Kick-off: self-propelled pallet stretch wrapper

Warehouses and contract packers want to wrap pallets where they stand, without a fixed machine or marks on the floor. We will build a battery-driven cart that finds its own way round a load and winds stretch film on it from bottom to top. Customers run the machines themselves and pay for repairs, so their own fitters must be able to change wearing parts with hand tools and parts from trade suppliers.

**The work**
- Loads from a half pallet (800 x 600 mm) upward, to 1,900 mm high. Film must start less than 100 mm above the floor.
- Standard film: 500 mm wide, 76 mm core, rolls up to 250 mm across and 20 kg. Film costs money, so stretch it by at least 200%.
- 24 V supply and a 400 W travel drive. Six hours' running a day from an overnight charge at an ordinary socket.
- Travel at 70 m/min on fenced floors, and at 25 m/min or more while wrapping where people walk.

**Safety**
- Where people walk, it must stop before anything rigid reaches a person. Feet under moving parts count too.
- Stop functions to category 3 of ISO 13849-1.
- It must not tip on a 10 degree slope with a full roll at the top.

**Handling**
- At most 400 kg, lifted by fork truck on forks of 150 x 50 mm.
- It works through 2.7 m doors and ships in a load space 1.4 m high.
- Dry indoor concrete floors.

**Making it**
We expect 300 a year at a middle price. We are a sheet-metal and welding shop with some machining. Our press brake is 1,250 mm long, and this volume won't pay for moulds or press dies.

The designer's answer:

**What the brief asks of the machine**

The cart has four jobs: follow a load of unknown shape, raise a 20 kg roll, stretch the film, and stop softly. The heaviest lift is the film carriage with its trolley, estimated at 51 kg, plus the roll: 71 x 9.81 = 697 N. The tightest path is round a small load. A 600 mm square column, tighter than the half pallet, asks for 49 degrees of steering.

**Following the load without a steering motor**

A steering motor with distance sensors would work, but it adds a drive, a control loop and a fault that the customer can't see. I let the load steer. A spring turns the front wheels to the right, and an arm with a 320 mm pneumatic wheel feels along the load. The spring gives an estimated 43 N m straight ahead. The feeler wheel runs 305 mm ahead of the kingpin, so it presses with 43 / 0.305 = 141 N. Light loads must be tested against that.

Steering runs from 50 degrees right to 30 left, between rubber buffers. A hydraulic damper slows the swing when the feeler leaves a load. The kingpin has a 30 mm journal in two 30206 taper bearings. A Hall sensor on top reads the angle; each corner shows as a swing, so it also counts laps.

**Driving and balance**

The wheelbase is 837 mm, so at full lock the rear axle's middle runs on a radius of 837 / tan 50° = 702 mm. The rear wheels are 630 mm apart and run on 387 and 1,017 mm. A solid axle would scrub, and two motors would need matching, so I buy one transaxle with a differential. It gives 16 N m at each 250 mm wheel, together 2 x 16 / 0.125 = 256 N. Rolling at 2% of the weight takes about 65 N and the film up to 104 N.

The carriage hangs behind the rear axle. Two 31 kg batteries stand low and forward to balance it: 62 kg x 540 mm = 33 kg m, against 71 kg x 289 mm = 21 kg m with the whole carriage taken at the reel.

**A mast that fits the brake and the van**

A telescopic mast would be shorter in use, but 2.7 m doors don't need it. A fixed mast with 1,600 mm of travel lifts the film's top edge from 568 to 2,168 mm.

The section is 240 x 225 mm in 3 mm S235. The load's moment of about 210 N m over a section modulus near 110 cm³ gives only 2 MPa; the room for the lift inside sets the size. The mast is 1,965 mm long and the brake 1,250, so it is bent in lengths of 1,055 and 910 mm and butt welded. For shipping, the tiller is held down, four M10 screws come out and the mast folds 85 degrees forward, into a channel in the hood.

**Lifting**

A worm gearmotor at the foot drives an 08B chain. It gives 1,100 N against 697, at up to 90 mm/s. Worm and spring brake both hold the load. A screw spindle of this length costs more and needs care; a chain can be bought anywhere. Eight acetal rollers guide the trolley in two stock channels, shimmed to its width. There is one chain and no fall catch. An 08B chain breaks at about 18 kN, some 26 times the load, but a lost link would still drop the carriage, so the trolley needs a catch that grips the tracks.

**Stretching the film**

Two motors would allow any stretch but double the drives. One gearmotor with a 52-tooth gear turns a slow roller through 63 teeth and a fast one through 18. The ratio is 63 / 18 = 3.5, or 250% stretch. At 150 rpm the fast roller pays out 150 x 52 / 18 x π x 0.06 = 82 m/min.

The stiffest film should need about 270 N. The torque is then (270 - 23) x 0.03 x 52 / 18 less (270 - 22) x 0.03 x 52 / 63 = 15.3 N m before friction, and the gearbox is rated at 16.2. That is tight. A sprung dancer sets the motor's speed. A gate carries three of the idlers and swings open 90 degrees for threading.

**Stopping before anything hard arrives**

A scanner could see people, but the pallet always stands close beside the machine. I use touch: a hoop of 1.21 mm spring strip around the nose, watched by two photocells. Its left end rides on a side guard that slides back 100 mm.

At 28 m/min (0.467 m/s) the robot travels 16 mm to trip, 23 mm in 50 ms, and 0.467² / (2 x 2.3) = 47 mm in braking: 87 mm. The nearest corner of the steering arm lies 94 mm behind the hoop. Turned left, the arm comes closer, so the safety controller lowers the limit to 18 m/min at 10 degrees and 8 from 20 degrees on. From 80 m/min the stop takes about 470 mm, so that speed needs a fence and a key held over at the start. The key is turned inside the fence, where someone could still stand. So a radio receiver on the control box holds the robot until a button is pressed outside the closed gate, with the whole floor in view. The receiver drops out within 0.5 s of the gate opening, and the stop takes 0.63 s; at a walking 1.6 m/s that is 1.8 m, so the gate must stand at least 2 m from the robot's path. Transmitter, gate switch and button come with the robot.

Under the carriage hangs a plate with 12 mm of lift and two switches. At 90 mm/s the carriage sinks 4.5 mm in the 50 ms before its brake closes.

**Materials and processes for 300 a year**

- Chassis, mast, steering arm and carriage frame are mainly laser-cut S235, bent, welded and powder coated. Hood, doors and boxes are 1.5 to 1.9 mm DC01.
- Pins, journals and housings are turned. Gears are hobbed from laser-cut C45 blanks and hardened at the teeth.
- Acetal rollers and core holders are turned, since no mould would pay.
- Welding moves things, so shims set the mast, tracks and carriage, and the carriage's corner blocks are reamed after welding.
- Wheels, transaxle, gearmotors, bearings, chain, damper, locks and controls are bought.

**Cables across moving joints**

The tiller's lead loops at the kingpin. Mast cables loop across the fold. The carriage's two 7 mm cables run in an energy chain of 53 mm radius, 7.5 diameters. A plug box lets the whole carriage come off.

**Assembly and service**

The order is chassis, transaxle, steering, bumper, then the mast with its lift already inside. Side boxes, batteries, carriage, hood and tiller follow. The electrics sit behind the left door and the charger behind the right. With the tiller held down, the hood lifts off after three screws; the mast's rear cover comes off after four.

**Check against the brief**

- Load size: to be tested; a 600 mm square should take 49 of the 50 degrees, and the body's clearance at the load's corners must be checked.
- Film height: met; 68 to 2,168 mm.
- Roll: met; a 250 mm roll clears the gate by 23 mm and the nearer foot switch by 8.
- Stretch: 250% by gearing, against 200%; that the motor holds it with stiff film isn't shown, for 15.3 of 16.2 N m leaves 6% for friction. Film pull, torque and motor heat are to be tested; if they exceed the rating, a stronger gearmotor is needed.
- 24 V and 400 W: met.
- Six hours: to be tested. The batteries hold 2.4 kWh; at 80% discharge that allows 320 W on average. Non-stop wrapping of stiff film at full speed would take more; if the buyer needs that, spare batteries with their own charger must be added, for the bay is full.
- Charging: met; 100 Ah at 15 A is about 7 hours, plus the final stage.
- Fenced speed: 80 m/min, met.
- Speed among people: 28 m/min from right lock to straight ahead, met by calculation. Steered left it is missed, down to 8; will that do, or may the hoop stand further forward?
- Soft stop: missed at the feeler, whose arm reaches out beyond the hoop on the load's side. It needs a soft bumper of its own, with a stop switch, deeper than the stopping distance; whether it clears the load at the corners must be tested. Behind the hoop there are 7 mm in hand at 28 m/min and 4 at left lock, so braking must be measured. The fenced speed has no such protection; there the fence and the radio signal from its gate must keep people away.
- Feet: to be tested.
- Category 3: missed in travel, where one brake does the stopping; a second is needed that can stop it as short alone, and both together mustn't tip the robot. Two-channel inputs and two contactors in series; to be assessed.
- Tipping: estimated at 15 degrees, to be tested.
- Floor: to be tested; braking at 2.3 m/s² relies on the rear tyres' grip on dry concrete.
- Mass: estimated at 320 to 350 kg; met.
- Forks: the smaller pocket is 160 x 57 mm inside, so they fit; balance on them is to be tested.
- Height: 2,388 mm in use and about 1,130 folded with the carriage down, met.
- Brake length and no moulds or dies: met.
- Repairs: access met in layout; times are to be tested. Trade parts are missed for the guide rollers, stretch gears, roller sleeves, rod bushes and reel brake felt, which we make to our own drawings: stock parts must replace them, or will the buyer take these from us?
- Price: not costed.

**A carriage that can drop, an arm that hits first**

The model that follows doesn't have the trolley's catch, the feeler's bumper or the second brake yet. These three hold up its release.

design.py (build123d, millimetres) builds the pieces and their assembly, and ends with product, the parts list, where each made piece names the folder of its shop programs. Its other words: bodies: what moves as one, the first standing still; joins: how the copies of a body hold; joints: a tree, each at 0 in the pose drawn; stops: copies that meet at the end of a range; loops: pins that close a linkage; couples: gears, screws, belts and cables; followers: pushed along until they touch; rolls: how it runs on the floor; springs: their two ends; cables: drawn only; order: each copy with the way it comes from, and how far; show: about six seconds of the product at work; along: threaded on before the wire is fixed; bends: pressed aside as the other moves; yearly: how many are made in a year; spec: the ratings, loads, sizes and flows of such a product; drives: what moves each axis; tools: tool points with their payload. Part 1 of 6:

FILE: design.py
"""Self-propelled pallet stretch wrapper. The front is -x, the controls are on the left (-y), the load is on the right."""

import math
from functools import cache

from build123d import *


# Stock sheet and plate
T1, T2, T3, T5, T6, T10, T16, T19, T25 = 1.52, 1.9, 3.04, 4.76, 6.35, 9.53, 15.88, 19.05, 25.4
UP, DOWN, FORE, AFT, LEFT, RIGHT = (0, 0, 1), (0, 0, -1), (-1, 0, 0), (1, 0, 0), (0, -1, 0), (0, 1, 0)
SIDES = (-1, 1)
PITCH = {3: 0.5, 4: 0.7, 5: 0.8, 6: 1, 8: 1.25, 10: 1.5, 12: 1.75, 16: 2}
CLEAR = {3: 3.4, 4: 4.5, 5: 5.5, 6: 6.6, 8: 9, 10: 11}
CLINCH = {3: 4.2, 4: 5.4, 6: 8.7}  # holes for self-clinching nuts
SHIM = 0.5  # chosen from 0 to 1 at assembly, to take up what bending and welding leave


def sin(degrees):
    return math.sin(math.radians(degrees))


def cos(degrees):
    return math.cos(math.radians(degrees))


def tan(degrees):
    return math.tan(math.radians(degrees))


def polar(radius, angle, centre=(0, 0)):
    return centre[0] + radius * cos(angle), centre[1] + radius * sin(angle)


def both(half, centre=0):
    return centre - half, centre + half


# Chassis; x = 0 is the seam between hood and side boxes
HALF = 350
NOSE_X = -245  # centre of the round nose
TAIL_X, SKIRT_TAIL_X = 462, 470
DECK_Z = 275
UNDER_Z = DECK_Z - T5
SKIRT_X, SKIRT_Z, BAND_Z = -175, 15, 205
WALL_X = -135  # the front wall stands back, to give the side guard its travel
POCKET_Z = 210
FRONT_POCKET, REAR_POCKET = (-368, -195), (-T3, 160 + T3)
ARCH_R, ARCH_Z, ARCH_TAIL_Z = 138, 120, 222
REAR_WALL_HALF, REAR_WALL_Z = 265, 40
SMALL_GROMMET, HEAD_GROMMET, MIDDLE_GROMMET, LARGE_GROMMET = 12, 17, 22, 56
AXLE_CABLE = (215, -235)  # cable hole in the deck
BUMPER_CABLES, TILLER_CABLE, GUARD_CABLE = [(142, 62), (89, 62)], (-60, 150), (-203, 96)  # cable holes in the front wall

# Rear axle
AXLE_X, WHEEL_R, WHEEL_W, WHEEL_RIM_R, WHEEL_SPOKES = 347, 125, 70, 95, 5
WHEEL_Y, WHEEL_HUB = HALF - WHEEL_W, 45
HANGER_Y, HANGER_W, AXLE_SEAT, AXLE_BOLT_X = 235, 100, 44, 36
AXLE_INPUT = (-95, 25)  # motor axis from the axle
KEY_AT, KEY_LENGTH = 22, 32
BRAKE_Y, BRAKE_D, BRAKE_L, SPEED_ENCODER = -160, 86, 42, (40, 20)
RELEASE_AT, RELEASE_H = (AXLE_X + AXLE_INPUT[0], BRAKE_Y - BRAKE_L / 2), 130  # the brake's hand release, behind the left door

# Side boxes, doors and hood
ROOF_Z, ROOF_SLOPE = 646, 6
ROOF_END_X, ROOF_TAIL_Z = 420, 660
BAY = 130.1  # half the width of the bay between the boxes
CHEEK_Y, CHEEK_FLANGE = BAY + T5, 45
BOX_SCREW_Y, BOX_SCREW_Z = 164, (330, 580)
CHEEK_WINDOW = (120, 307, 150, 36)  # x, z, width, height
BAY_COVER_Z, BAY_COVER_END = 612, 170
BAY_SCREWS = [(x, s * 116) for x in (43, 145) for s in SIDES]
HINGE_D, HINGE_HALF, HINGE_Z = 10, 30, (340, 600)
HINGE_X, HINGE_Y = TAIL_X + HINGE_D / 2 + 0.04, HALF - T1 - HINGE_D / 2 - 0.04
DOOR_TAIL, DOOR_FLANGE, DOOR_GAP = 9, 12, 3
DOOR_SWING = math.degrees(math.acos((TAIL_X - HINGE_X) / math.hypot(DOOR_TAIL, HALF - T1 - HINGE_Y)) + math.atan2(HALF - T1 - HINGE_Y, DOOR_TAIL))
LOCK_X, LOCK_Z = 83, 512
LOCK_BARREL, LOCK_DEPTH, LOCK_STUDS, TONGUE, TONGUE_T = 22, 16.2, (-45, -95), 50, T5
ISOLATOR, ISOLATOR_HOLE, ISOLATOR_SCREW = (134, -233), 52, 30
HOOD_END_X, CHANNEL_X, CHANNEL_HALF = -2, -293, 130
PULL_X, PULL_Z, PULL_STUD = -84, 487, 57
HOOD_SCREW_X, HOOD_SCREW_Z = -104, 289

# Batteries, 330 x 173 x 220 with M8 terminals
BATTERY, BATTERY_X, POST_Y = (173, 330, 220), (-282, -104), 135
RIB_Y, RIB_X, RIB_H = 167, (-450, -8), 50
BATTERY_STOP_X, BATTERY_ROD_X = (-370 - T3, -16), (-392, 10)
FUSE_X, FUSE_SCREW = -195, 34

# Steering; its own frame has the kingpin on z and looks along -x
KING_X, STEER_RIGHT, STEER_LEFT = -490, 50, 30  # a 600 x 600 load asks 49 to the right; the side guard limits the left
KING_D, JOURNAL_D, KING_NUT_D = 40, 30, 24
TAPER = (30, 62, 17.25)  # bearing 30206
SEAL_W, SEAL_ROOM = 7, 8  # lip seal DIN 3760 40 x 62 x 7
KING_CAP_D, KING_CAP_SKIRT, KING_CAP_H, ANGLE_SCREW = 85, 14, 39, 24
HOUSING_D, HOUSING_FLANGE_D, HOUSING_TOP_Z = 75, 120, 350
HOUSING_SCREWS = [polar(50, a) for a in (45, 135, 225, 315)]
LEVER_Z, LEVER_R, LEVER_W, STOP_R, STOP_LENGTH, STOP_TENON = 205, 90, 30, 70, 110, (40, 70)
STOP_Z = LEVER_Z + T25 / 2  # the height of the two buffers, which clear the tyres
LEVER_CRANK = 27  # the spring pulls nearly square to its arm at full right lock
LEVER_ANGLE = (STEER_RIGHT - STEER_LEFT) / 2
STOP_ANGLE = (STEER_RIGHT + STEER_LEFT) / 2
STEER_STOPS = [Pos(KING_X, 0) * Rot(0, 0, 180 + s * STOP_ANGLE) * Pos(STOP_R, s * LEVER_W / 2) * Rot(0, 0, 90 * s) for s in SIDES]
SPRING_ANCHOR = (-396, -292)
POST_D, POST_H, POST_GROOVE, POST_SPIGOT = 12, 32, 24.6, 10
GROOVE_D, GROOVE_W = 9, 5.6
DAMPER_ANCHOR, DAMPER_D, DAMPER_ROD_D, DAMPER_TUBE, DAMPER_SHUT, DAMPER_STROKE = (-396, 292), 22, 8, (22, 182), 205, 120
DAMPER_EYE, DAMPER_SEAT, CLIP_T = (20, 15), 16, 1.1  # an eye's diameter and width, the length of its pin, and the DIN 6799 clip on it
ARM_Z, ARM_TAIL, ARM_IN, ARM_OUT = (40, 130), 45, 34.5, 60
ARM_R = (ARM_Z[1] - ARM_Z[0]) / 2
ARM_NOSE = (-250, ARM_Z[0] + ARM_R)
ARM_TOP_END, ARM_POST = -220, (-44, 150)
FRONT_R, FRONT_W, FRONT_RIM_R, FRONT_SPOKES, FRONT_Y = 100, 60, 75, 6, 81
FRONT_HUB = (2, 56)  # from the tyre's inner face
FRONT_AXLE_D = 25
JOURNAL_SHORT = 0.3  # idle wheels slide on, and the end screw clamps their inner rings and spacer
HUB_SPACERS = {"6004": (25, 20.5), "6003": (22, 17.5)}  # outside and bore, by bearing

# Tiller; its own frame has the centre of the arm's nose at the origin and the post along z
TILLER_LEAN, TILLER_DROP = 5, 60
TILLER_HINGE = (-8, 26)  # high in the arm, so that the lowered tiller passes over the hoop at full left lock
TILLER_W, POST_DEPTH, NECK_DEPTH, TUBE_WALL = 60, 40, 30, 2
POST_FOOT, KNEE_Z, NECK_RISE, NECK_LENGTH = 42, 535, 40, 580
FORK_TOP, FORK_CHIN, FORK_HEEL, FORK_PIN = 152, -12, (14, -40), (20, 104)
TILLER_STOP_D = 12
GRIP_D, GRIP_WALL, GRIP_R, GRIP_SPAN, GRIP_OUT = 19, 1.5, 38, (-190, -23), (85, 125)
JOG_Y = 14

# Feeler; its own frame runs along the arm from the steering
FEELER_ROOT, FEELER_ANGLE, FEELER_REACH = (-150, 40), 102, 745
FEELER_TUBE = (60, 30)
FEELER_LOW_Z, FEELER_HIGH_Z = ARM_Z[1] + T19 + TUBE_WALL - 15, 295
FEELER_START, FEELER_CRANK, FEELER_END = 40, 410, FEELER_REACH + 33
SPIGOT_X, SPIGOT_W, FEELER_SCREWS = (-15, 185), 52, (70, 115, 160)
FEELER_R, FEELER_W, FEELER_RIM_R, FEELER_Z, FEELER_HUB = 160, 72, 85, 135, (6, 66)
FEELER_LOWEST, FEELER_HIGHEST = 30, 200
STEM_D, STEM_BORE = 20, 20.24
STEM_TOP = FEELER_HIGH_Z + 15 + FEELER_Z - FEELER_LOWEST
STEM_PIN_Z = FEELER_HIGH_Z - 15 - (FEELER_HIGHEST - FEELER_Z) - 2.5

# Bumper
BUMPER_T, BUMPER_Z, BUMPER_H = 1.21, 25, 75
BUMPER_CENTRE, BUMPER_R, BUMPER_HEADING, BUMPER_TURN, BUMPER_LEGS = (-655, 205), 345, 134, 172, (365, 305)
BUMPER_START = polar(-BUMPER_LEGS[0], BUMPER_HEADING, polar(BUMPER_R, BUMPER_HEADING + 90, BUMPER_CENTRE))
BUMPER_END = polar(BUMPER_LEGS[1], BUMPER_HEADING - BUMPER_TURN, polar(BUMPER_R, BUMPER_HEADING + 90 - BUMPER_TURN, BUMPER_CENTRE))
BUMPER_SCREW_Z, BUMPER_LEFT_SCREWS, BUMPER_RIGHT_SCREW = (40, 85), (20, 60), 22
GUARD_Z, GUARD_RUNS, GUARD_IN_Y = (15, 119), [80, (81, 250), 100], -222
BEAM, BEAM_Y, BEAM_X, BEAM_BOLT = 30, -244, -545, 42
SLEEVE, SLEEVE_LENGTH, GUARD_TRAVEL, GUARD_BUSH = 40, 275, 100, (3, 30, 30.4)  # the bush's flange, length and bore
SLEEVE_X = WALL_X - T6 - GUARD_TRAVEL - GUARD_BUSH[0] - SLEEVE_LENGTH
GUARD_POST_X, GUARD_SWITCH_X, GUARD_SWITCH_GAP = -300, -265, 3
BRACKET_BOLT_Z, BRACKET_FOOT = (42, 83), 55
REFLECTOR_AT, REFLECTOR_ARC = 132, 17
SIDE_REFLECTOR_AT, SIDE_REFLECTOR_ARC = 84, 5
SHELF_Z, BUMPER_EYES = 40, [(-228, 150), (-228, 100)]
BEAM_SPOTS = [polar(BUMPER_R, a, BUMPER_CENTRE) for a in (REFLECTOR_AT - REFLECTOR_ARC / 2 + 2, SIDE_REFLECTOR_AT)]  # each 10 mm from losing its reflector
BUMPER_AIMS = [math.degrees(math.atan2(spot[1] - eye[1], spot[0] - eye[0])) for eye, spot in zip(BUMPER_EYES, BEAM_SPOTS)]

# Mast; its own frame has x = 0 on the front face
MAST_X, MAST_DEPTH, MAST_HALF, MAST_CHAMFER, MAST_LIP = 225, 225, 120, 24, 36
MAST_IN = MAST_HALF - T3
MAST_FOOT_Z, MAST_TOP_Z = 285, 2250
MAST_JOINT_Z = 1340  # butt weld, because the brake is 1250 long
PIVOT, FOLD, BAR_D = (40, 645), 85, 20
MAST_BARS = [(MAST_X - BAR_D / 2, 320), (MAST_X + PIVOT[0] - 80, PIVOT[1] - (PIVOT[0] + BAR_D / 2 - 80 * cos(FOLD)) / sin(FOLD))]
MAST_LOCKS, MAST_LOCK_Z = (55, 185), 302
MAST_CABLE = (-52, 560)
CAP_SCREW_Z, CAP_FRONT_Y, CAP_SIDE_X, CAP_LEG = MAST_TOP_Z - 20, (-68, -18, 18, 68), (64, 143), 34
TRACK, TRACK_WALL, TRACK_X = (50, 32), 3, 193
TRACK_SHIM = 1  # chosen from 0 to 2 at each screw, to set the tracks to the trolley's width
TRACK_SCREW_OFFSET = 14  # beside the rollers' path
TRACK_Z = MAST_FOOT_Z + 8, MAST_TOP_Z - 8
TRACK_SCREW_Z = [335, 2200, 954, 1757]
HATCH_X, HATCH_Z, HATCH = 114, 2008, (106, 84)
HATCH_SCREW = 44
COVER_HALF, COVER_LEGS, COVER_WALL, COVER_SCREW_Y = 55, 15, 2, 30
CAP_RIB_GAP, CAP_RIB_H = 18, 26
CLEAT_RISE, CLEAT_EAR, FLEX_D, FLEX_GAP = 7, 14, 7, 4  # the carriage's two cables lie this far either side of a middle
CLIP_Y, CLIP_Z = -50, (950, 1450, 1900)
BUFFER_AT, BUFFER_D, BUFFER_H = (190, 68), 25, 20
BEACON_X, BEACON_SCREW, BEACON_BASE, BEACON_LENS = 30, 17, 54, 46

# Lift
STROKE = 1600
CHAIN_PITCH, SPROCKET_TEETH, CHAIN_DEPTH, CHAIN_W = 12.7, 17, 12, 17  # ISO 606 08B-1
SPROCKET_R = CHAIN_PITCH / 2 / sin(180 / SPROCKET_TEETH)
TROLLEY_X, TROLLEY_Z, TROLLEY_Y, TROLLEY_TAIL = 150, (320, 620), 80, 287
CHAIN_X = TROLLEY_X - 22
SPROCKET_X, SPROCKET_Z, IDLER_Z = CHAIN_X - SPROCKET_R, 365, 2137
GEARBOX_Y, GEARBOX_SCREW, WORM_OFFSET = 41, 32, 35
LIFT_MOTOR_H, LIFT_BRAKE_H, ENCODER_H = 176, 36, 20
GUIDE_D, GUIDE_W, GUIDE_Z, SIDE_GUIDE_Z = 43.2, 15.6, (345, 595), (402, 538)
SIDE_GUIDE_Y, LUG_X = MAST_IN - TRACK_SHIM - TRACK_WALL - 0.5 - GUIDE_D / 2, 174
WEB_Z, ANCHOR_Z, ANCHOR_EYE, ANCHOR_TENON = (370, 540), 453.5, 3.5 * CHAIN_PITCH, 24
HANG_X, HANG_Z, TROLLEY_CLEAT_X = 270, (360, 555), 246
IDLER_FORK_IN, IDLER_FORK_H, IDLER_FORK_TIP, IDLER_FORK_W = 15.12, 66, 20, 35
LIMIT_X, LIMIT_NOTCH = 157, (18, 24)
LIMIT_Z = TROLLEY_Z[0] + LIMIT_NOTCH[1], TROLLEY_Z[1] - LIMIT_NOTCH[1] + STROKE  # the switches read the notches in the trolley's arms
SWITCH, SWITCH_EAR, SWITCH_SCREW = (36, 18, 33), 7, 12
CARRIER, CARRIER_R, CARRIER_Y, CARRIER_Z = (16, 24), 53, -95, (425, 1285)  # energy chain: section, bend, plane, heights of its bend and its fixed end
CARRIER_X, CARRIER_FOOT = both(CARRIER_R, TROLLEY_X - 3.2 - CARRIER[0] / 2 - CARRIER_R), 5
CARRIER_WALL_SCREWS, CARRIER_WEB_SCREWS = [(56, CARRIER_Z[1] - z) for z in (8, 32)], [(-55, CARRIER_Z[0] + z) for z in (12, 32)]

# Control box; its own frame has z out of the face
CONSOLE, CONSOLE_X, CONSOLE_Z, CONSOLE_LIP = (250, 375, 80), 338, 1352, 18
FACE_SCREWS = [(s * 115, y) for s in SIDES for y in (-174, 0, 174)]
CONSOLE_SCREWS = [(s * 45, y) for s in SIDES for y in (-150, 150)]
CONSOLE_CABLE, CONSOLE_STRIP, STRIP_SIZE = (-28, -128), (0, -52), (150, 20, 20)
SCREEN_Y, SCREEN, SCREEN_HOLE, SCREEN_DEPTH = 94, (204, 145), (192, 138), 34  # the standard panel cut-out of a 7 inch touchscreen
METER_AT, METER_STUD = (-42, -18), 27
BUTTON_HOLE = 22.3  # IEC 60947-5-1
RADIO, RADIO_X, RADIO_SCREW, RADIO_CABLE = (110, 64, 40), -8, 42, 12  # the receiver on top of the control box, and the hole for its cable
KEY_SWITCH_AT, START_AT, PAUSE_AT, STOP_AT = (50, -18), (-42, -85), (50, -85), (4, -148)

# Electrical plate behind the left door; its own frame has z toward the door
PANEL_AT, PANEL_RISE, PANEL_HALF, PANEL_FOOT, PANEL_Y = (232, 470), 20, 190, 214, (-135, 125)
PANEL_SCREWS = [(s * 204, y) for s in SIDES for y in (-90, 90)]
MODULES = {  # centre, width, height, depth
    "PLC": ((-112, 70), 140, 85, 56), "Converter": ((78, 70), 62, 90, 70), "Safety controller": ((146, 70), 68, 96, 90),
    "Traction drive": ((-120, -30), 126, 90, 45), "Lift drive": ((-9, -30), 84, 90, 40), "Stretch drive": ((81, -30), 84, 90, 40),
    "Contactor": ((156, -6), 54, 42, 75), "Second contactor": ((156, -54), 54, 42, 75),
    "Terminal strip": ((0, -110), 300, 24, 28)}
BOARD_AT, BOARD, BOARD_T, BOARD_RISE = (2, 70), (80, 80), 1.6, 8 - T2
BOARD_HOLES = [(sx * 35, sy * 35) for sx in SIDES for sy in SIDES]
BOARD_PLUGS = {"supply": (31, 14), "lift brake": (31, -14), "traction brake": (-31, -14), "PLC": (-14, -32)}
CHARGER_AT, CHARGER, EARTH_AT = (230, 500), (260, 150, 75), (385, 460)

# Film carriage; its own frame has x = 0 on the front of the head cover
CARRIAGE_X, CARRIAGE_DEPTH, CARRIAGE_Y = 520, 200, (-114, 256)
BASE_Z, HEAD_Z, HEAD_COVER_Z = 40, 590, (588, 688)
FLOOR_Z, PLATE_Z = BASE_Z + T6, HEAD_Z + T6
SPINE_Y = (CARRIAGE_Y[0] + T1, 140)
BLOCK, BLOCK_SCREWS, BLOCK_DOWEL, DOWEL_SLOT = (52, 28), (12, 42), 27, (8, 5.02)
HEAD_SCREW_X = (60, 186)
REEL_AT, REEL_PAD_R, REEL_Z, FILM_Z = (116, -262), 72, FLOOR_Z + T10, 68
FILM_D, FILM_W, CORE_D, CORE_BORE, CORE_L = 132, 500, 88, 76, 510
CORE_Z, CORE_SPIGOT_D = FILM_Z - (CORE_L - FILM_W) / 2, CORE_BORE - 0.6
REEL_SPINDLE_D, REEL_SPINDLE_H, REEL_H = 20, 358, 370
REEL_SPRING = (12.4, 2, 25)  # outside, wire and fitted length
CORE_RING, CORE_GROOVE, CORE_RING_Z = (66, 5), (67.2, 6.5), 40  # the O-ring that grips the core, and its groove
# The motor's gear meshes with the gears of both rollers, so both turn the same way and the film lies on the gate's side of each
MODULE, WHEEL_TEETH, PINION_TEETH, MOTOR_TEETH, BACKLASH = 2, 63, 18, 52, 0.15  # 3.5 to 1 gives 250% stretch
SLOW_AT, CENTRES = (127, -26), 104
SLOW_MESH, FAST_MESH = (MODULE * (MOTOR_TEETH + teeth) / 2 for teeth in (WHEEL_TEETH, PINION_TEETH))
MOTOR_ANGLE = 90 + math.degrees(math.acos((SLOW_MESH ** 2 + CENTRES ** 2 - FAST_MESH ** 2) / (2 * SLOW_MESH * CENTRES)))
FAST_AT, MOTOR_AT = polar(CENTRES, 90, SLOW_AT), polar(SLOW_MESH, MOTOR_ANGLE, SLOW_AT)
ROLLER_D, ROLLER_TUBE, ROLLER_Z = 60, (50, 2), (58, 578)  # they take film on cores of 500 to 520
PLUG, COLLAR_D, GEAR_BORE, GEAR_Z = 35, 22, 15, 608
ROLLER_FLOAT = 1.5  # the upper bearings slide in their cups
GEAR_KEYWAY = (5, GEAR_BORE / 2 + 2.3)  # DIN 6885
CUP_D, CUP_FLANGE_D, CUP_H = 42, 66, 6
CUP_SCREWS = [polar(27, a) for a in (0, 120, 240)]
STRETCH_GEARBOX_L, STRETCH_UNIT_L = 70, 265  # the gearbox alone, and with its motor
MOTOR_SCREWS = [polar(28, a, MOTOR_AT) for a in (50, 140, 230, 320)]
PIVOT_ROD_D, BUSH_D, ROD_PLAY, IDLER_SPACER = 12, 16, 0.8, 10
BUSH_H = IDLER_SPACER - T5 - ROD_PLAY / 2
COMB_Z = (FLOOR_Z + BUSH_H, HEAD_Z - BUSH_H - ROD_PLAY - T5)
IDLER_D, IDLER_WALL, IDLER_GAP = 30, 1.5, 4
IDLER_SPAN = COMB_Z[1] - COMB_Z[0] - T5
GATE_AT, GATE_IDLERS, GATE_SWING, GATE_Z = (185, 215), [(105, -73), (112, 31), (122, 139)], 90, (49, 587)
EXIT_IDLER = (120, 236)  # the dancer feels the same pull whichever way the film leaves
SPINE_LIP, GATE_LIP = (62, (88, -87)), (140, (120, -88))  # x of the bend, and the tip: they close the film's inlet to 7 mm beside the first idler
OUTLET_LIP, OUTLET_STRIP = (80, (106, 126)), (135, 190)  # a lip on the spine and a strip on the gate close the outlet to 6 mm beside the third idler
GATE_LOCK_Y, GATE_LOCK_Z, COMB_X = -30, 555, 162
GATE_POST, GATE_POST_Y, GATE_HEEL, GATE_STOP = 30, 171, (12, 39), (20, 12)
COMB_FINGER = 10  # half its width
GATE_STOPS = [(GATE_IDLERS[0][0] - COMB_FINGER - GATE_STOP[0], GATE_IDLERS[0][1]), (GATE_AT[0] - GATE_HEEL[1], GATE_AT[1] - GATE_HEEL[0] - GATE_STOP[1] / 2)]
DANCER_AT, DANCER_R, DANCER_ANGLE, DANCER_SWING = (40, 168), 70, 100, 30
DANCER_LEVER, DANCER_LEVER_W, DANCER_LEVER_Z, DANCER_ANCHOR, POT_SCREW = 45, 16, 630, (178, 236), 22
DANCER_STOP_D, DANCER_STOP_R, POT_PIN, SPRING_PIN_D, SPRING_PIN_NECK = 10, 26, -10, 8, 5.6
DANCER_STOP_ANGLE = math.degrees(math.asin((DANCER_LEVER_W + DANCER_STOP_D) / 2 / DANCER_STOP_R))
DANCER_STOPS = [polar(DANCER_STOP_R, a, DANCER_AT) for a in (DANCER_STOP_ANGLE, -DANCER_SWING - DANCER_STOP_ANGLE)]
LOAD_EYE, LOAD_WINDOW, EYE_SCREW = (90, 234), 24, 16
GATE_SWITCH_AT, GATE_SWITCH_RISE, TAG_D, TAG_H = (175, -96), 18, 12, 4.5
HEAD_CABLE, SPINE_CABLE, JUNCTION_AT = (20, -50), (CLEAT_RISE + T10 - TROLLEY_Y, 552), (-46, 552)
TRIP_Z, TRIP_PIN_D, TRIP_PINS = 17, 10, [(22, -88), (22, 116), (175, -137), (85, 205)]  # the plate that guards feet under the carriage
TRIP_SWITCHES, TRIP_SWITCH_H, TRIP_SCREW, TRIP_CABLE = [(68, -126), (68, 108)], 44, 15, (38, 80)


# Features that many pieces share

def seat(point, way, x=None):
    """A frame at a point, with z along way."""
    return Location(Plane(point, x_dir=x, z_dir=way))


def lengthwise(y):
    """Stands a flat piece along the machine: its x stays, its y is height, it lies left of this y."""
    return seat((0, y, 0), LEFT, AFT)


def crosswise(x):
    """Stands a flat piece across the machine: its x is y, its y is height, it lies behind this x."""
    return seat((x, 0, 0), AFT, RIGHT)


def block(xs, ys, zs, mode=Mode.ADD):
    with Locations((min(xs), min(ys), min(zs))):
        Box(*(abs(b - a) for a, b in (xs, ys, zs)), align=Align.MIN, mode=mode)


def boss(d, length, way, *points, mode=Mode.ADD):
    with Locations(*(seat(p, way) for p in points)):
        Cylinder(d / 2, length, align=(Align.CENTER, Align.CENTER, Align.MIN), mode=mode)


def bore(d, depth, way, *points):
    boss(d, depth, way, *points, mode=Mode.SUBTRACT)


def holes(d, *points):
    """Round holes in the sketch at hand."""
    with Locations(*points):
        Circle(d / 2, mode=Mode.SUBTRACT)


def window(x, y, width, height, radius=3):
    with Locations((x, y)):
        RectangleRounded(width, height, radius, mode=Mode.SUBTRACT)


def panel(xs, ys, radius=0, mode=Mode.ADD):
    """A rectangle in the sketch at hand, between these x and y."""
    with Locations((sum(xs) / 2, sum(ys) / 2)):
        size = abs(xs[1] - xs[0]), abs(ys[1] - ys[0])
        RectangleRounded(*size, radius, mode=mode) if radius else Rectangle(*size, mode=mode)


def outline(*points, mode=Mode.ADD):
    """A polygon in the sketch at hand, whichever way round it is listed."""
    area = sum(a[0] * b[1] - a[1] * b[0] for a, b in zip(points, points[1:] + points[:1]))
    Polygon(*(points if area > 0 else points[::-1]), align=None, mode=mode)


def half_section(points):
    """The (radius, z) outline of a round piece, to revolve about z."""
    with BuildSketch(Plane.XZ) as section:
        outline(*points)
    return section.sketch


def tap_section(d, depth, z=0, way=1):
    """A blind thread from the face at z inward, with its pilot hole and drill point, from the mouth to the axis."""
    pilot, floor = (d - PITCH[d]) / 2, depth + 3 * PITCH[d]
    return [(r, z + way * h) for r, h in ((d / 2, 0), (d / 2, depth), (pilot, depth), (pilot, floor), (0, floor + pilot * tan(31)))]


def tapped(d, depth, way, *points):
    for point in points:
        place = seat(point, way)
        revolve(place * half_section([(0, 0), *tap_section(d, depth)]), Axis(point, way), mode=Mode.SUBTRACT)


def run_on(start, heading, runs, offset=0):
    """The corners of a line of straights (a length) and bends (degrees to the left, radius), offset to its left."""
    here, steps = polar(offset, heading + 90, start), []
    for run in runs:
        if isinstance(run, tuple):
            turn, side = run[0], math.copysign(1, run[0])
            radius = run[1] - side * offset
            centre = polar(radius, heading + 90 * side, here)
            steps.append([here, *(polar(radius, heading - 90 * side + turn * k, centre) for k in (0.5, 1))])
            heading += turn
        else:
            steps.append([here, polar(run, heading, here)])
        here = steps[-1][-1]
    return steps


def draw(steps):
    for step in steps:
        ThreePointArc(*step) if len(step) == 3 else Line(*step)


def band(start, heading, runs, t):
    """The section of a rolled or bent sheet that lies left of such a line."""
    near, far = run_on(start, heading, runs), run_on(start, heading, runs, t)
    with BuildSketch() as section:
        with BuildLine():
            draw(near + far + [[near[0][0], far[0][0]], [near[-1][-1], far[-1][-1]]])
        make_face()
    return section.sketch


def folded(corners, t, radius=None):
    """The section of a sheet that lies left of a line through these corners, with one inside radius."""
    ways = [math.degrees(math.atan2(b[1] - a[1], b[0] - a[0])) for a, b in zip(corners, corners[1:])]
    runs = [math.dist(*corners[:2])]
    for k in range(1, len(ways)):
        turn = (ways[k] - ways[k - 1] + 180) % 360 - 180
        r = (radius or t) + t * (turn > 0)
        setback = r * tan(abs(turn) / 2)
        runs[-1] -= setback
        runs += [(turn, r), math.dist(*corners[k:k + 2]) - setback]
    return band(corners[0], ways[0], runs, t)


def flange(a, b, t, height, relief=True):
    """Folds a leg up from the edge a to b of a sheet that lies on z = 0, left of that edge; height is over all."""
    along, span = Vector(*b) - Vector(*a), math.dist(a, b)
    across = Plane((*a, 0), x_dir=along.cross(Vector(UP)), z_dir=-along)
    with Locations(Location(across)):
        block((-2 * t, 0), (0, t), (-span, 0), Mode.SUBTRACT)
        for end in ((0, t), (-span - t, -span)) if relief else ():
            block((-3 * t, 0), (0, t), end, Mode.SUBTRACT)
    extrude(across * folded([(-3 * t, 0), (0, 0), (0, height)], t), -span)


def roof(x):
    """The height of the sloping top of hood and side boxes."""
    return ROOF_Z + x * tan(ROOF_SLOPE)


def box_section(width, height):
    with BuildSketch() as section:
        RectangleRounded(width, height, 2 * TUBE_WALL)
        RectangleRounded(width - 2 * TUBE_WALL, height - 2 * TUBE_WALL, TUBE_WALL, mode=Mode.SUBTRACT)
    return section.sketch


def mitred(width, height, length, start=0, end=0):
    """A box tube along x; each mitre moves that end's top edge on along x."""
    extrude(Plane.YZ.offset(-height) * box_section(width, height), length + 2 * height)
    split(bisect_by=Plane((0, 0, 0), z_dir=(cos(start), 0, -sin(start))))
    split(bisect_by=Plane((length, 0, 0), z_dir=(-cos(end), 0, sin(end))))


@cache
def make_tube(d, inside, length):
    with BuildPart() as tube:
        with BuildSketch():
            Circle(d / 2)
            if inside:
                Circle(inside / 2, mode=Mode.SUBTRACT)
        extrude(amount=length)
    return tube.part


# Standard parts

CAP_HEADS = {3: (5.5, 2.5), 4: (7, 3), 5: (8.5, 4), 6: (10, 5), 8: (13, 6), 10: (16, 8)}
BUTTON_HEADS = {3: (5.7, 1.65, 2), 4: (7.6, 2.2, 2.5), 5: (9.5, 2.75, 3), 6: (10.5, 3.3, 4), 8: (14, 4.4, 5), 10: (17.5, 5.5, 6)}
HEXAGONS = {3: (5.5, 2.4, 4), 4: (7, 3.2, 5), 6: (10, 5.2, 7), 8: (13, 6.8, 9.2), 10: (16, 8.4, 11.4), 16: (24, 14.8, 19.6), 22: (25, 4, 4), 24: (36, 12, 12)}
BEARINGS = {"608": (8, 12.5, 22, 7), "6001": (12, 17.1, 28, 8), "6003": (17, 22.8, 35, 10), "6004": (20, 27, 42, 12)}


def hexagon(flats, z, height, mode=Mode.ADD):
    with BuildSketch(Plane.XY.offset(z)) as section:
        RegularPolygon(flats / 2, 6, major_radius=False)
    extrude(section.sketch, height, mode=mode)


def shank(d, length, z=0):
    return [(0, z - length), (d / 2 - 0.4, z - length), (d / 2, z - length + 0.4), (d / 2, z)]


@cache
def make_cap_screw(d, length):
    head, key = CAP_HEADS[d]
    with BuildPart() as screw:
        revolve(half_section([*shank(d, length), (head / 2, 0), (head / 2, 0.9 * d), (head / 2 - 0.1 * d, d), (0, d)]), Axis.Z)
        hexagon(key, 0.45 * d, d, Mode.SUBTRACT)
    return screw.part


@cache
def make_button_screw(d, length):
    head, height, key = BUTTON_HEADS[d]
    with BuildPart() as screw:
        revolve(half_section([*shank(d, length), (head / 2, 0), (head / 2, 0.15 * height), (0.4 * head, 0.55 * height), (0.65 * key, height), (0, height)]), Axis.Z)
        hexagon(key, 0.3 * height, d, Mode.SUBTRACT)
    return screw.part


@cache
def make_hex_bolt(d, length):
    with BuildPart() as bolt:
        revolve(half_section([*shank(d, length), (0, 0)]), Axis.Z)
        hexagon(HEXAGONS[d][0], 0, {8: 5.3, 10: 6.4}[d])
    return bolt.part


@cache
def make_set_screw(d, length):
    with BuildPart() as screw:
        revolve(half_section([*shank(d, length), (0, 0)]), Axis.Z)
        hexagon(d / 2, -0.4 * d, d, Mode.SUBTRACT)
    return screw.part


@cache
def make_shoulder_screw(length):
    """ISO 7379, 12 mm shoulder and M10 thread; z = 0 is the shoulder's end."""
    with BuildPart() as screw:
        revolve(half_section([*shank(10, 16 if length > 16 else 10), (5.98, 0), (5.98, length), (9, length), (9, length + 9), (0, length + 9)]), Axis.Z)
        hexagon(6, length + 4, 6, Mode.SUBTRACT)
    return screw.part


@cache
def make_nut(d, locking=False):
    flats, height, over_all = HEXAGONS[d]
    with BuildPart() as nut:
        hexagon(flats, 0, height)
        if locking:
            boss(0.92 * flats, over_all - height, UP, (0, 0, height))
        bore(d, over_all, UP, (0, 0, 0))
    return nut.part


@cache
def make_clinch_nut(d):
    """Its body stands on z = 0, and its shank is pressed into the sheet below."""
    body, height = {3: (6.3, 1.5), 4: (7.9, 2), 6: (11, 4)}[d]
    with BuildPart() as nut:
        revolve(half_section([(d / 2, -0.9), (CLINCH[d] / 2, -0.9), (CLINCH[d] / 2, 0), (body / 2, 0), (body / 2, height), (d / 2, height)]), Axis.Z)
    return nut.part


@cache
def make_dowel(d, length):
    with BuildPart() as pin:
        boss(d, length, UP, (0, 0, 0))
        chamfer(pin.edges().filter_by(GeomType.CIRCLE), d / 10)
    return pin.part


def make_e_clip():
    """DIN 6799, open toward x."""
    with BuildPart() as clip:
        with BuildSketch():
            Circle(18.5 / 2)
            holes(GROOVE_D, (0, 0))
            panel((0, 10), both(3.8), mode=Mode.SUBTRACT)
        extrude(amount=CLIP_T)
    return clip.part


def make_o_ring(inside, cord):
    with BuildPart() as ring:
        Torus((inside + cord) / 2, cord / 2)
    return ring.part


@cache
def make_key(size, length):
    """DIN 6885 A, along x."""
    with BuildPart() as key:
        with BuildSketch():
            SlotOverall(length, size)
        extrude(amount=size)
    return key.part


def raceway(r, width, play):
    """The (radius, z) line along which a bearing's rings meet."""
    low, high = both(width / 4 - play, width / 2)
    return [(x + play, z) for x, z in ((r, 0), (r, low), (r - 0.8, low), (r - 0.8, high), (r, high), (r, width))]


def make_inner_ring(name):
    shaft, land, _, width = BEARINGS[name]
    with BuildPart() as ring:
        revolve(half_section([(shaft / 2, width), (shaft / 2, 0), *raceway(land / 2, width, 0)]), Axis.Z)
    return ring.part


def make_outer_ring(name):
    _, land, outside, width = BEARINGS[name]
    with BuildPart() as ring:
        revolve(half_section([(outside / 2, width), (outside / 2, 0), *raceway(land / 2, width, 0.05)]), Axis.Z)
    return ring.part


def make_wave_washer():
    """It preloads a 6003 through the outer ring."""
    outside, inside, t = 34.5, 30, 0.5
    sag = ROLLER_FLOAT + 0.2 - t
    radius = (outside ** 2 / 4 + sag ** 2) / (2 * sag)
    with BuildPart() as washer:
        extrude(Plane.XZ * band(polar(radius, 260, (0, radius)), -10, [(20, radius)], t), outside, both=True)
        boss(outside, 5, UP, (0, 0, -1), mode=Mode.INTERSECT)
        bore(inside, 5, UP, (0, 0, -1))
    return washer.part


def make_taper_cone():
    shaft, _, width = TAPER
    with BuildPart() as cone:
        revolve(half_section([(shaft / 2, 0), (25, 0), (25, 3), (22, 3), (22, width), (shaft / 2, width)]), Axis.Z)
    return cone.part


def make_taper_cup():
    _, outside, width = TAPER
    with BuildPart() as cup:
        revolve(half_section([(22.05, 3.05), (outside / 2, 3.05), (outside / 2, width), (22.05, width)]), Axis.Z)
    return cup.part


def make_threaded_rod(d, length):
    with BuildPart() as rod:
        boss(d, length, DOWN, (0, 0, 0))
    return rod.part


@cache
def make_grommet(hole, wall):
    """The wall lies between z = 0 and z = -wall."""
    r = hole / 2
    with BuildPart() as grommet:
        revolve(half_section([(r - 3, 2), (r + 2, 2), (r + 3, 0), (r, 0), (r, -wall), (r + 1, -wall), (r - 0.5, -wall - 1.8), (r - 3, -wall - 1.8)]), Axis.Z)
    return grommet.part


def make_window_trim():
    """The wall lies between z = 0 and z = -T5."""
    width, height = CHEEK_WINDOW[2:]
    with BuildPart() as trim:
        for grow, z, t, mode in ((3, 0, 2, Mode.ADD), (0, -T5, T5, Mode.ADD), (1, -T5 - 1.8, 1.8, Mode.ADD), (-2, -10, 20, Mode.SUBTRACT)):
            with BuildSketch(Plane.XY.offset(z)):
                RectangleRounded(width + 2 * grow, height + 2 * grow, 12 + grow)
            extrude(amount=t, mode=mode)
    return trim.part


def make_cable_cleat():
    """It grips two cables that run along x."""
    with BuildPart() as cleat:
        block(both(6), both(10), (0, 2 * CLEAT_RISE))
        block(both(6), (0, CLEAT_EAR + 5), (0, 3))
        bore(FLEX_D, 12, AFT, *[(-6, y, CLEAT_RISE) for y in both(FLEX_GAP)])
        bore(CLEAR[3], 3, UP, (0, CLEAT_EAR, 0))
    return cleat.part


def make_cable_clip():
    with BuildPart() as clip:
        block(both(14), both(14), (0, 2))
        block(both(4), both(10), (0, 24))
        block(both(4), both(8), (12, 22), Mode.SUBTRACT)
    return clip.part


# Chassis

def deck_outline():
    with Locations((NOSE_X, 0)):
        Circle(HALF)
    panel((NOSE_X, TAIL_X), both(HALF))


def make_deck():
    with BuildPart() as deck:
        with BuildSketch():
            deck_outline()
            holes(HOUSING_D + 0.4, (KING_X, 0))
            holes(CLEAR[8], *[(KING_X + x, y) for x, y in HOUSING_SCREWS])
            with Locations(*STEER_STOPS):
                with Locations((sum(STOP_TENON) / 2, 0)):
                    Rectangle(STOP_TENON[1] - STOP_TENON[0] + 0.6, T16 + 0.6, mode=Mode.SUBTRACT)
            holes(POST_SPIGOT + 0.4, SPRING_ANCHOR)
            window(*RELEASE_AT, 28, 56, 10)
            holes(LARGE_GROMMET, AXLE_CABLE)
        extrude(amount=T5)
    return deck.part


def make_nose_band():
    sweep_angle = math.degrees(math.acos((NOSE_X - FRONT_POCKET[0]) / (HALF - T3)))
    with BuildPart() as nose:
        extrude(band(polar(HALF, 180 - sweep_angle), 270 - sweep_angle, [(2 * sweep_angle, HALF)], T3), UNDER_Z - BAND_Z)
    return nose.part


def pocket_section(xs):
    return Plane.XZ * folded([(xs[0], UNDER_Z - POCKET_Z), (xs[0], 0), (xs[1], 0), (xs[1], UNDER_Z - POCKET_Z)], T3)


def make_front_pocket():
    """A fork pocket whose ends follow the nose."""
    step_x = FRONT_POCKET[0] + 3 * T3
    step_y = math.sqrt(HALF ** 2 - (NOSE_X - step_x) ** 2)
    with BuildPart() as pocket:
        extrude(pocket_section(FRONT_POCKET), HALF, both=True)
        with BuildSketch():
            deck_outline()
            panel((FRONT_POCKET[0] - 1, step_x), both(HALF), mode=Mode.SUBTRACT)
            panel((FRONT_POCKET[0] - 1, step_x), both(step_y))
        extrude(amount=DECK_Z, mode=Mode.INTERSECT)
    return pocket.part


def make_rear_pocket():
    with BuildPart() as pocket:
        extrude(pocket_section(REAR_POCKET), HALF - T3, both=True)
    return pocket.part


def make_skirt():
    with BuildPart() as skirt:
        with BuildSketch():
            outline((FRONT_POCKET[1], UNDER_Z), (FRONT_POCKET[1], BAND_Z), (SKIRT_X, BAND_Z), (SKIRT_X, SKIRT_Z), (AXLE_X - 118, SKIRT_Z),
                    (AXLE_X - 118, ARCH_TAIL_Z), (SKIRT_TAIL_X, ARCH_TAIL_Z), (SKIRT_TAIL_X, UNDER_Z))
            panel((AXLE_X - ARCH_R, AXLE_X), (ARCH_Z, UNDER_Z))
            holes(2 * ARCH_R, (AXLE_X, ARCH_Z))
            panel((REAR_POCKET[0] + T3, REAR_POCKET[1] - T3), (POCKET_Z + T3, DECK_Z), mode=Mode.SUBTRACT)
        extrude(amount=T3)
    return skirt.part


BEAM_Z = GUARD_Z[1] - T3 - SLEEVE / 2
BRACKET_LEG = polar(-BUMPER_T, BUMPER_HEADING - BUMPER_TURN + 90, BUMPER_END)
BRACKET_CORNER = polar((WALL_X - BRACKET_LEG[0]) / cos(BUMPER_HEADING - BUMPER_TURN), BUMPER_HEADING - BUMPER_TURN, BRACKET_LEG)
GUARD_BOLTS = [(BEAM_Y, z) for z in both(BEAM_BOLT, BEAM_Z)]
BRACKET_BOLTS = [(BRACKET_CORNER[1] - BRACKET_FOOT + 14, z) for z in BRACKET_BOLT_Z]


def make_front_wall():
    with BuildPart() as wall:
        with BuildSketch():
            panel(both(HALF - T3), (SKIRT_Z, UNDER_Z))
            holes(CLEAR[8], *GUARD_BOLTS, *BRACKET_BOLTS)
            holes(SMALL_GROMMET, *BUMPER_CABLES, TILLER_CABLE, GUARD_CABLE)
        extrude(amount=T5)
    return wall.part


def make_flat(length, width, t, radius=0):
    """A plain plate, centred across and starting at x = 0."""
    with BuildPart() as flat:
        with BuildSketch():
            panel((0, length), both(width / 2), radius)
        extrude(amount=t)
    return flat.part


def make_rear_wall():
    return make_flat(UNDER_Z - REAR_WALL_Z, 2 * REAR_WALL_HALF, T3)


def make_axle_hanger():
    foot = 0.5 - AXLE_SEAT / 2  # the clamp draws the axle's square seat up into the notch
    with BuildPart() as hanger:
        with BuildSketch():
            panel(both(HANGER_W / 2), (foot, UNDER_Z - WHEEL_R))
            panel(both(AXLE_SEAT / 2 + 0.2), both(AXLE_SEAT / 2), mode=Mode.SUBTRACT)
            window(0, 85, 56, 70, 12)
        extrude(amount=T16)
        tapped(10, 24, RIGHT, *[(x, foot, T16 / 2) for x in both(AXLE_BOLT_X)])
    return hanger.part


def make_axle_clamp():
    with BuildPart() as clamp:
        with BuildSketch():
            RectangleRounded(HANGER_W + 6, 32, 4)
            holes(CLEAR[10], *[(x, 0) for x in both(AXLE_BOLT_X)])
        extrude(amount=T10)
    return clamp.part


def make_steering_stop():
    """A rib under the deck, whose buffer meets the lever's block at x = 0."""
    drop, (a, b) = STOP_Z - BUFFER_D / 2 - UNDER_Z, STOP_TENON
    with BuildPart() as stop:
        with BuildSketch():
            outline((BUFFER_H, 0), (BUFFER_H, drop), (a, drop), (STOP_LENGTH, -10), (STOP_LENGTH, 0), (b, 0), (b, T5), (a, T5), (a, 0))
        extrude(amount=T16)
        tapped(6, 9, AFT, (BUFFER_H, STOP_Z - UNDER_Z, T16 / 2))
    return stop.part


def post_section(foot, *grooves):
    """A spring post above z = 0, with the hook's groove above these others."""
    r = POST_D / 2
    cuts = [point for low, high in (*grooves, both(GROOVE_W / 2, POST_GROOVE)) for point in ((r, low), (GROOVE_D / 2, low), (GROOVE_D / 2, high), (r, high))]
    return half_section([*foot, (r, 0), *cuts, (r, POST_H - 0.5), (r - 0.5, POST_H), (0, POST_H)])


POST_FOOT_SECTION = [(0, -4.5), (POST_SPIGOT / 2 - 0.5, -4.5), (POST_SPIGOT / 2, -4), (POST_SPIGOT / 2, 0)]
CLIP_GROOVE = (DAMPER_SEAT, DAMPER_SEAT + CLIP_T + 0.05)


def make_spring_post():
    with BuildPart() as post:
        revolve(post_section(POST_FOOT_SECTION), Axis.Z)
    return post.part


def make_lever_post():
    """It takes the damper's eye under a clip."""
    with BuildPart() as post:
        revolve(post_section(POST_FOOT_SECTION, CLIP_GROOVE), Axis.Z)
    return post.part


def make_spring_anchor():
    with BuildPart() as post:
        revolve(post_section(shank(8, 12)), Axis.Z)
        hexagon(6, POST_H - 4, 4, Mode.SUBTRACT)
    return post.part


def make_damper_lug():
    with BuildPart() as lug:
        with BuildSketch() as plan:
            panel((-14, FRONT_POCKET[0] - DAMPER_ANCHOR[0]), both(14))
            chamfer(plan.vertices().group_by(Axis.X)[0], 7)
            holes(10, (0, 0))
        extrude(amount=T10)
    return lug.part


def eye_screws(at, aim):
    return [polar(d, aim + 90, at) for d in both(EYE_SCREW)]


def make_photocell_shelf():
    with BuildPart() as shelf:
        with BuildSketch():
            panel((BUMPER_EYES[0][0] - 22, WALL_X), (BUMPER_EYES[1][1] - 28, BUMPER_EYES[0][1] + 28))
            for eye, aim in zip(BUMPER_EYES, BUMPER_AIMS):
                holes(4, *eye_screws(eye, aim))
        extrude(amount=T5)
    return shelf.part


def module_screws(centre, width):
    return [(x, centre[1]) for x in both(width / 2 - 5, centre[0])]


def cheek_blank():
    """The inner wall of the right side box, which also carries the mast; it stands on y = 0."""
    front, rear, bend = T1, TAIL_X - T1, 4 * T5
    extrude(Plane.XY.offset(DECK_Z) * folded([(front, CHEEK_FLANGE), (front, 0), (rear, 0), (rear, CHEEK_FLANGE)], T5), 430)
    with BuildSketch(Plane.XZ) as side:
        outline((0, DECK_Z), (TAIL_X, DECK_Z), (TAIL_X, ROOF_TAIL_Z - 5), (rear - bend, ROOF_TAIL_Z - 5), (ROOF_END_X - 2, roof(ROOF_END_X) - 2.5),
                (front + bend, roof(front + bend) - 2.5), (front + bend, ROOF_Z - 4), (0, ROOF_Z - 4))
        window(*CHEEK_WINDOW, 12)
        holes(20, (MAST_X + PIVOT[0], PIVOT[1]))
        holes(BAR_D + 0.4, *MAST_BARS)
        holes(CLEAR[10], *[(MAST_X + x, MAST_LOCK_Z) for x in MAST_LOCKS])
    extrude(side.sketch, 60, both=True, mode=Mode.INTERSECT)
    bore(5, TAIL_X, AFT, *[(0, BOX_SCREW_Y - BAY, z) for z in BOX_SCREW_Z])

def make_right_cheek():
    with BuildPart() as cheek:
        cheek_blank()
        bore(4, T5, RIGHT, *[(x, 0, z) for x, z in module_screws(CHARGER_AT, CHARGER[0])])
        bore(5, T5, RIGHT, (EARTH_AT[0], 0, EARTH_AT[1]))
        bore(18, T5, RIGHT, *[(MAST_X + x, 0, z) for x, z in GEARBOX_SCREWS])  # a key reaches the lift gearbox's screws through these
    return cheek.part


def make_left_cheek():
    with BuildPart() as cheek:
        cheek_blank()
        bore(5, T5, RIGHT, *[(PANEL_AT[0] + x, 0, PANEL_AT[1] + z) for x, z in PANEL_SCREWS])
        mirror(about=Plane.XZ, mode=Mode.REPLACE)
    return cheek.part


def make_mast_bar():
    return make_tube(BAR_D, 0, 2 * CHEEK_Y)


def make_bay_ledge():
    inset = BAY - BAY_SCREWS[1][1]
    with BuildPart() as ledge:
        with BuildSketch():
            panel((20, BAY_COVER_END - 4), both(inset))
            holes(5, *{(x, 0) for x, _ in BAY_SCREWS})
        extrude(amount=T5)
    return ledge.part


def make_bay_cover():
    with BuildPart() as cover:
        with BuildSketch() as plan:
            panel((1, BAY_COVER_END), both(BAY - 1))
            chamfer(plan.vertices().group_by(Axis.X)[-1], 12)
            holes(CLEAR[5], *BAY_SCREWS)
        extrude(amount=T1)
    return cover.part


def make_deck_rib():
    with BuildPart() as rib:
        with BuildSketch():
            outline((RIB_X[0], 0), (RIB_X[1], 0), (RIB_X[1], RIB_H), (RIB_X[0] + 70, RIB_H), (RIB_X[0], 12))
        extrude(amount=T5)
    return rib.part


def make_battery_stop():
    return make_flat(30, 2 * RIB_Y, T3)


def make_hood_tab():
    with BuildPart() as tab:
        with BuildSketch() as face:
            panel(both(10), (DECK_Z - HOOD_SCREW_Z, 12))
            chamfer(face.vertices().group_by(Axis.Y)[-1], 3)
            holes(5, (0, 0))
        extrude(amount=-T5)
    return tab.part


def make_rod_foot():
    with BuildPart() as foot:
        with BuildSketch():
            RectangleRounded(24, 24, 4)
            holes(8, (0, 0))
        extrude(amount=T10)
    return foot.part


def make_battery_clamp():
    with BuildPart() as clamp:
        with BuildSketch():
            panel((BATTERY_ROD_X[0] - 16, BATTERY_ROD_X[1] + 16), both(20), 5)
            holes(CLEAR[8], *[(x, 0) for x in BATTERY_ROD_X])
            holes(3, *[(x, 0) for x in both(FUSE_SCREW, FUSE_X)])
        extrude(amount=T5)
    return clamp.part


# Side boxes and hood

BOX_PROFILE = [(TAIL_X, DECK_Z), (TAIL_X, ROOF_TAIL_Z), (ROOF_END_X, roof(ROOF_END_X)), (0, ROOF_Z), (0, DECK_Z)]
ISOLATOR_SEAT = Pos(*ISOLATOR, roof(ISOLATOR[0])) * Rot(0, -ROOF_SLOPE, 0)
ISOLATOR_SCREWS = [(sx * ISOLATOR_SCREW, sy * ISOLATOR_SCREW) for sx in SIDES for sy in SIDES]


def box_blank():
    """Front, top and back of the left side box."""
    extrude(Plane.XZ.offset(BAY) * folded(BOX_PROFILE, T1), HALF - T1 - BAY)
    bore(CLEAR[5], TAIL_X, AFT, *[(0, -BOX_SCREW_Y, z) for z in BOX_SCREW_Z])


def make_left_box():
    with BuildPart() as shell:
        box_blank()
        with BuildSketch(Plane(ISOLATOR_SEAT)):
            RectangleRounded(ISOLATOR_HOLE, ISOLATOR_HOLE, 5)
            with Locations(*ISOLATOR_SCREWS):
                Circle(CLINCH[3] / 2)
        extrude(amount=-T1, mode=Mode.SUBTRACT)
    return shell.part


def make_right_box():
    with BuildPart() as shell:
        box_blank()
        mirror(about=Plane.XZ, mode=Mode.REPLACE)
    return shell.part


def make_door_jamb():
    return make_flat(46, 300, T3)


def lock_holes(x, y):
    holes(LOCK_BARREL + 0.5, (x, y))
    holes(CLEAR[4], *[(x, y + stud) for stud in LOCK_STUDS])


def door_blank():
    """The right door, with its outer face on z = 0; y is height."""
    tail, sill = HINGE_X + DOOR_TAIL, DECK_Z + DOOR_GAP
    with BuildSketch() as face:
        outline((DOOR_GAP, sill), (tail, sill), (tail, ROOF_TAIL_Z - 8), (TAIL_X, ROOF_TAIL_Z), (ROOF_END_X, roof(ROOF_END_X)), (DOOR_GAP, roof(DOOR_GAP)))
        lock_holes(LOCK_X, LOCK_Z)
    extrude(face.sketch, T1)
    flange((DOOR_GAP, ROOF_Z - 12), (DOOR_GAP, sill + 10), T1, DOOR_FLANGE)
    flange((DOOR_GAP + 10, sill), (TAIL_X - 22, sill), T1, DOOR_FLANGE)


def make_right_door():
    with BuildPart() as door:
        door_blank()
    return door.part


def make_left_door():
    with BuildPart() as door:
        door_blank()
        mirror(about=Plane.XY, mode=Mode.REPLACE)
    return door.part


def make_hinge_pin():
    with BuildPart() as half:
        revolve(half_section([(0, -HINGE_HALF), (3, 3 - HINGE_HALF), (HINGE_D / 2, 8 - HINGE_HALF), (HINGE_D / 2, 0), (3, 0), (3, 16), (0, 16)]), Axis.Z)
    return half.part


def make_hinge_socket():
    with BuildPart() as half:
        revolve(half_section([(0, HINGE_HALF), (3, HINGE_HALF - 3), (HINGE_D / 2, HINGE_HALF - 8), (HINGE_D / 2, 0.05), (3.05, 0.05), (3.05, 17), (0, 17)]), Axis.Z)
    return half.part


def make_lock_case():
    """A swing-handle cabinet lock; z = 0 is the door's outer face."""
    with BuildPart() as case:
        with BuildSketch():
            panel(both(18), (-108, 20), 4)
        extrude(amount=6)
        boss(LOCK_BARREL, LOCK_DEPTH - 0.2, DOWN, (0, 0, 0))
        boss(4, 9, DOWN, *[(0, y, 0) for y in LOCK_STUDS])
        bore(12.1, 30, UP, (0, 0, -20))
        with BuildSketch(Plane.XY.offset(2)):  # a quarter turn for the spindle's lug
            Circle(10)
            panel((-10, -2), both(10), mode=Mode.SUBTRACT)
            panel(both(10), (2, 10), mode=Mode.SUBTRACT)
        extrude(amount=4, mode=Mode.SUBTRACT)
    return case.part


def make_lock_handle():
    with BuildPart() as handle:
        with BuildSketch(Plane.XY.offset(6.1)):
            panel(both(11), (-66, 12), 4)
        extrude(amount=7)
        boss(12, LOCK_DEPTH + 6.1, UP, (0, 0, -LOCK_DEPTH))
        block(both(2), (-9, 0), (2.2, 6.1))
        block(both(4), both(4), (-LOCK_DEPTH - TONGUE_T + 0.2, -LOCK_DEPTH))
        tapped(5, 9, UP, (0, 0, -LOCK_DEPTH - TONGUE_T + 0.2))
    return handle.part


def make_lock_cylinder():
    """The lock's bright cylinder, with its key."""
    with BuildPart() as cylinder:
        with BuildSketch(Plane.XY.offset(6)):
            panel(both(11), (-102, -71), 5)
        extrude(amount=7)
        boss(15, 3, UP, (0, -88, 13))
        with BuildSketch(Plane.YZ):
            panel(both(4, -88), (15, 24))
            panel(both(11, -88), (22, 42), 8)
            holes(5, (-88, 36))
        extrude(amount=1, both=True)
    return cylinder.part


def make_spare_key():
    """It hangs on a ring from the key in the lock."""
    with BuildPart() as key:
        with Locations((0, -99.8, 36)):
            Torus(10, 0.6)
        with BuildSketch(Plane.YZ):
            panel((-127, -107), both(11, 36), 8)
            panel((-155, -125), both(4, 36), 2)
        extrude(amount=1, both=True)
    return key.part


def make_lock_tongue():
    with BuildPart() as tongue:
        with BuildSketch():
            panel((-10, TONGUE), both(10), 9)
            Rectangle(8.2, 8.2, mode=Mode.SUBTRACT)
        extrude(amount=TONGUE_T)
    return tongue.part


HOOD_TOP = Pos(0, 0, ROOF_Z) * Rot(0, -ROOF_SLOPE, 0)
HOOD_SCREWS = [seat((HOOD_SCREW_X, -HALF, HOOD_SCREW_Z), LEFT, AFT), seat((NOSE_X - HALF, 0, HOOD_SCREW_Z), FORE, LEFT), seat((HOOD_SCREW_X, HALF, HOOD_SCREW_Z), RIGHT, FORE)]
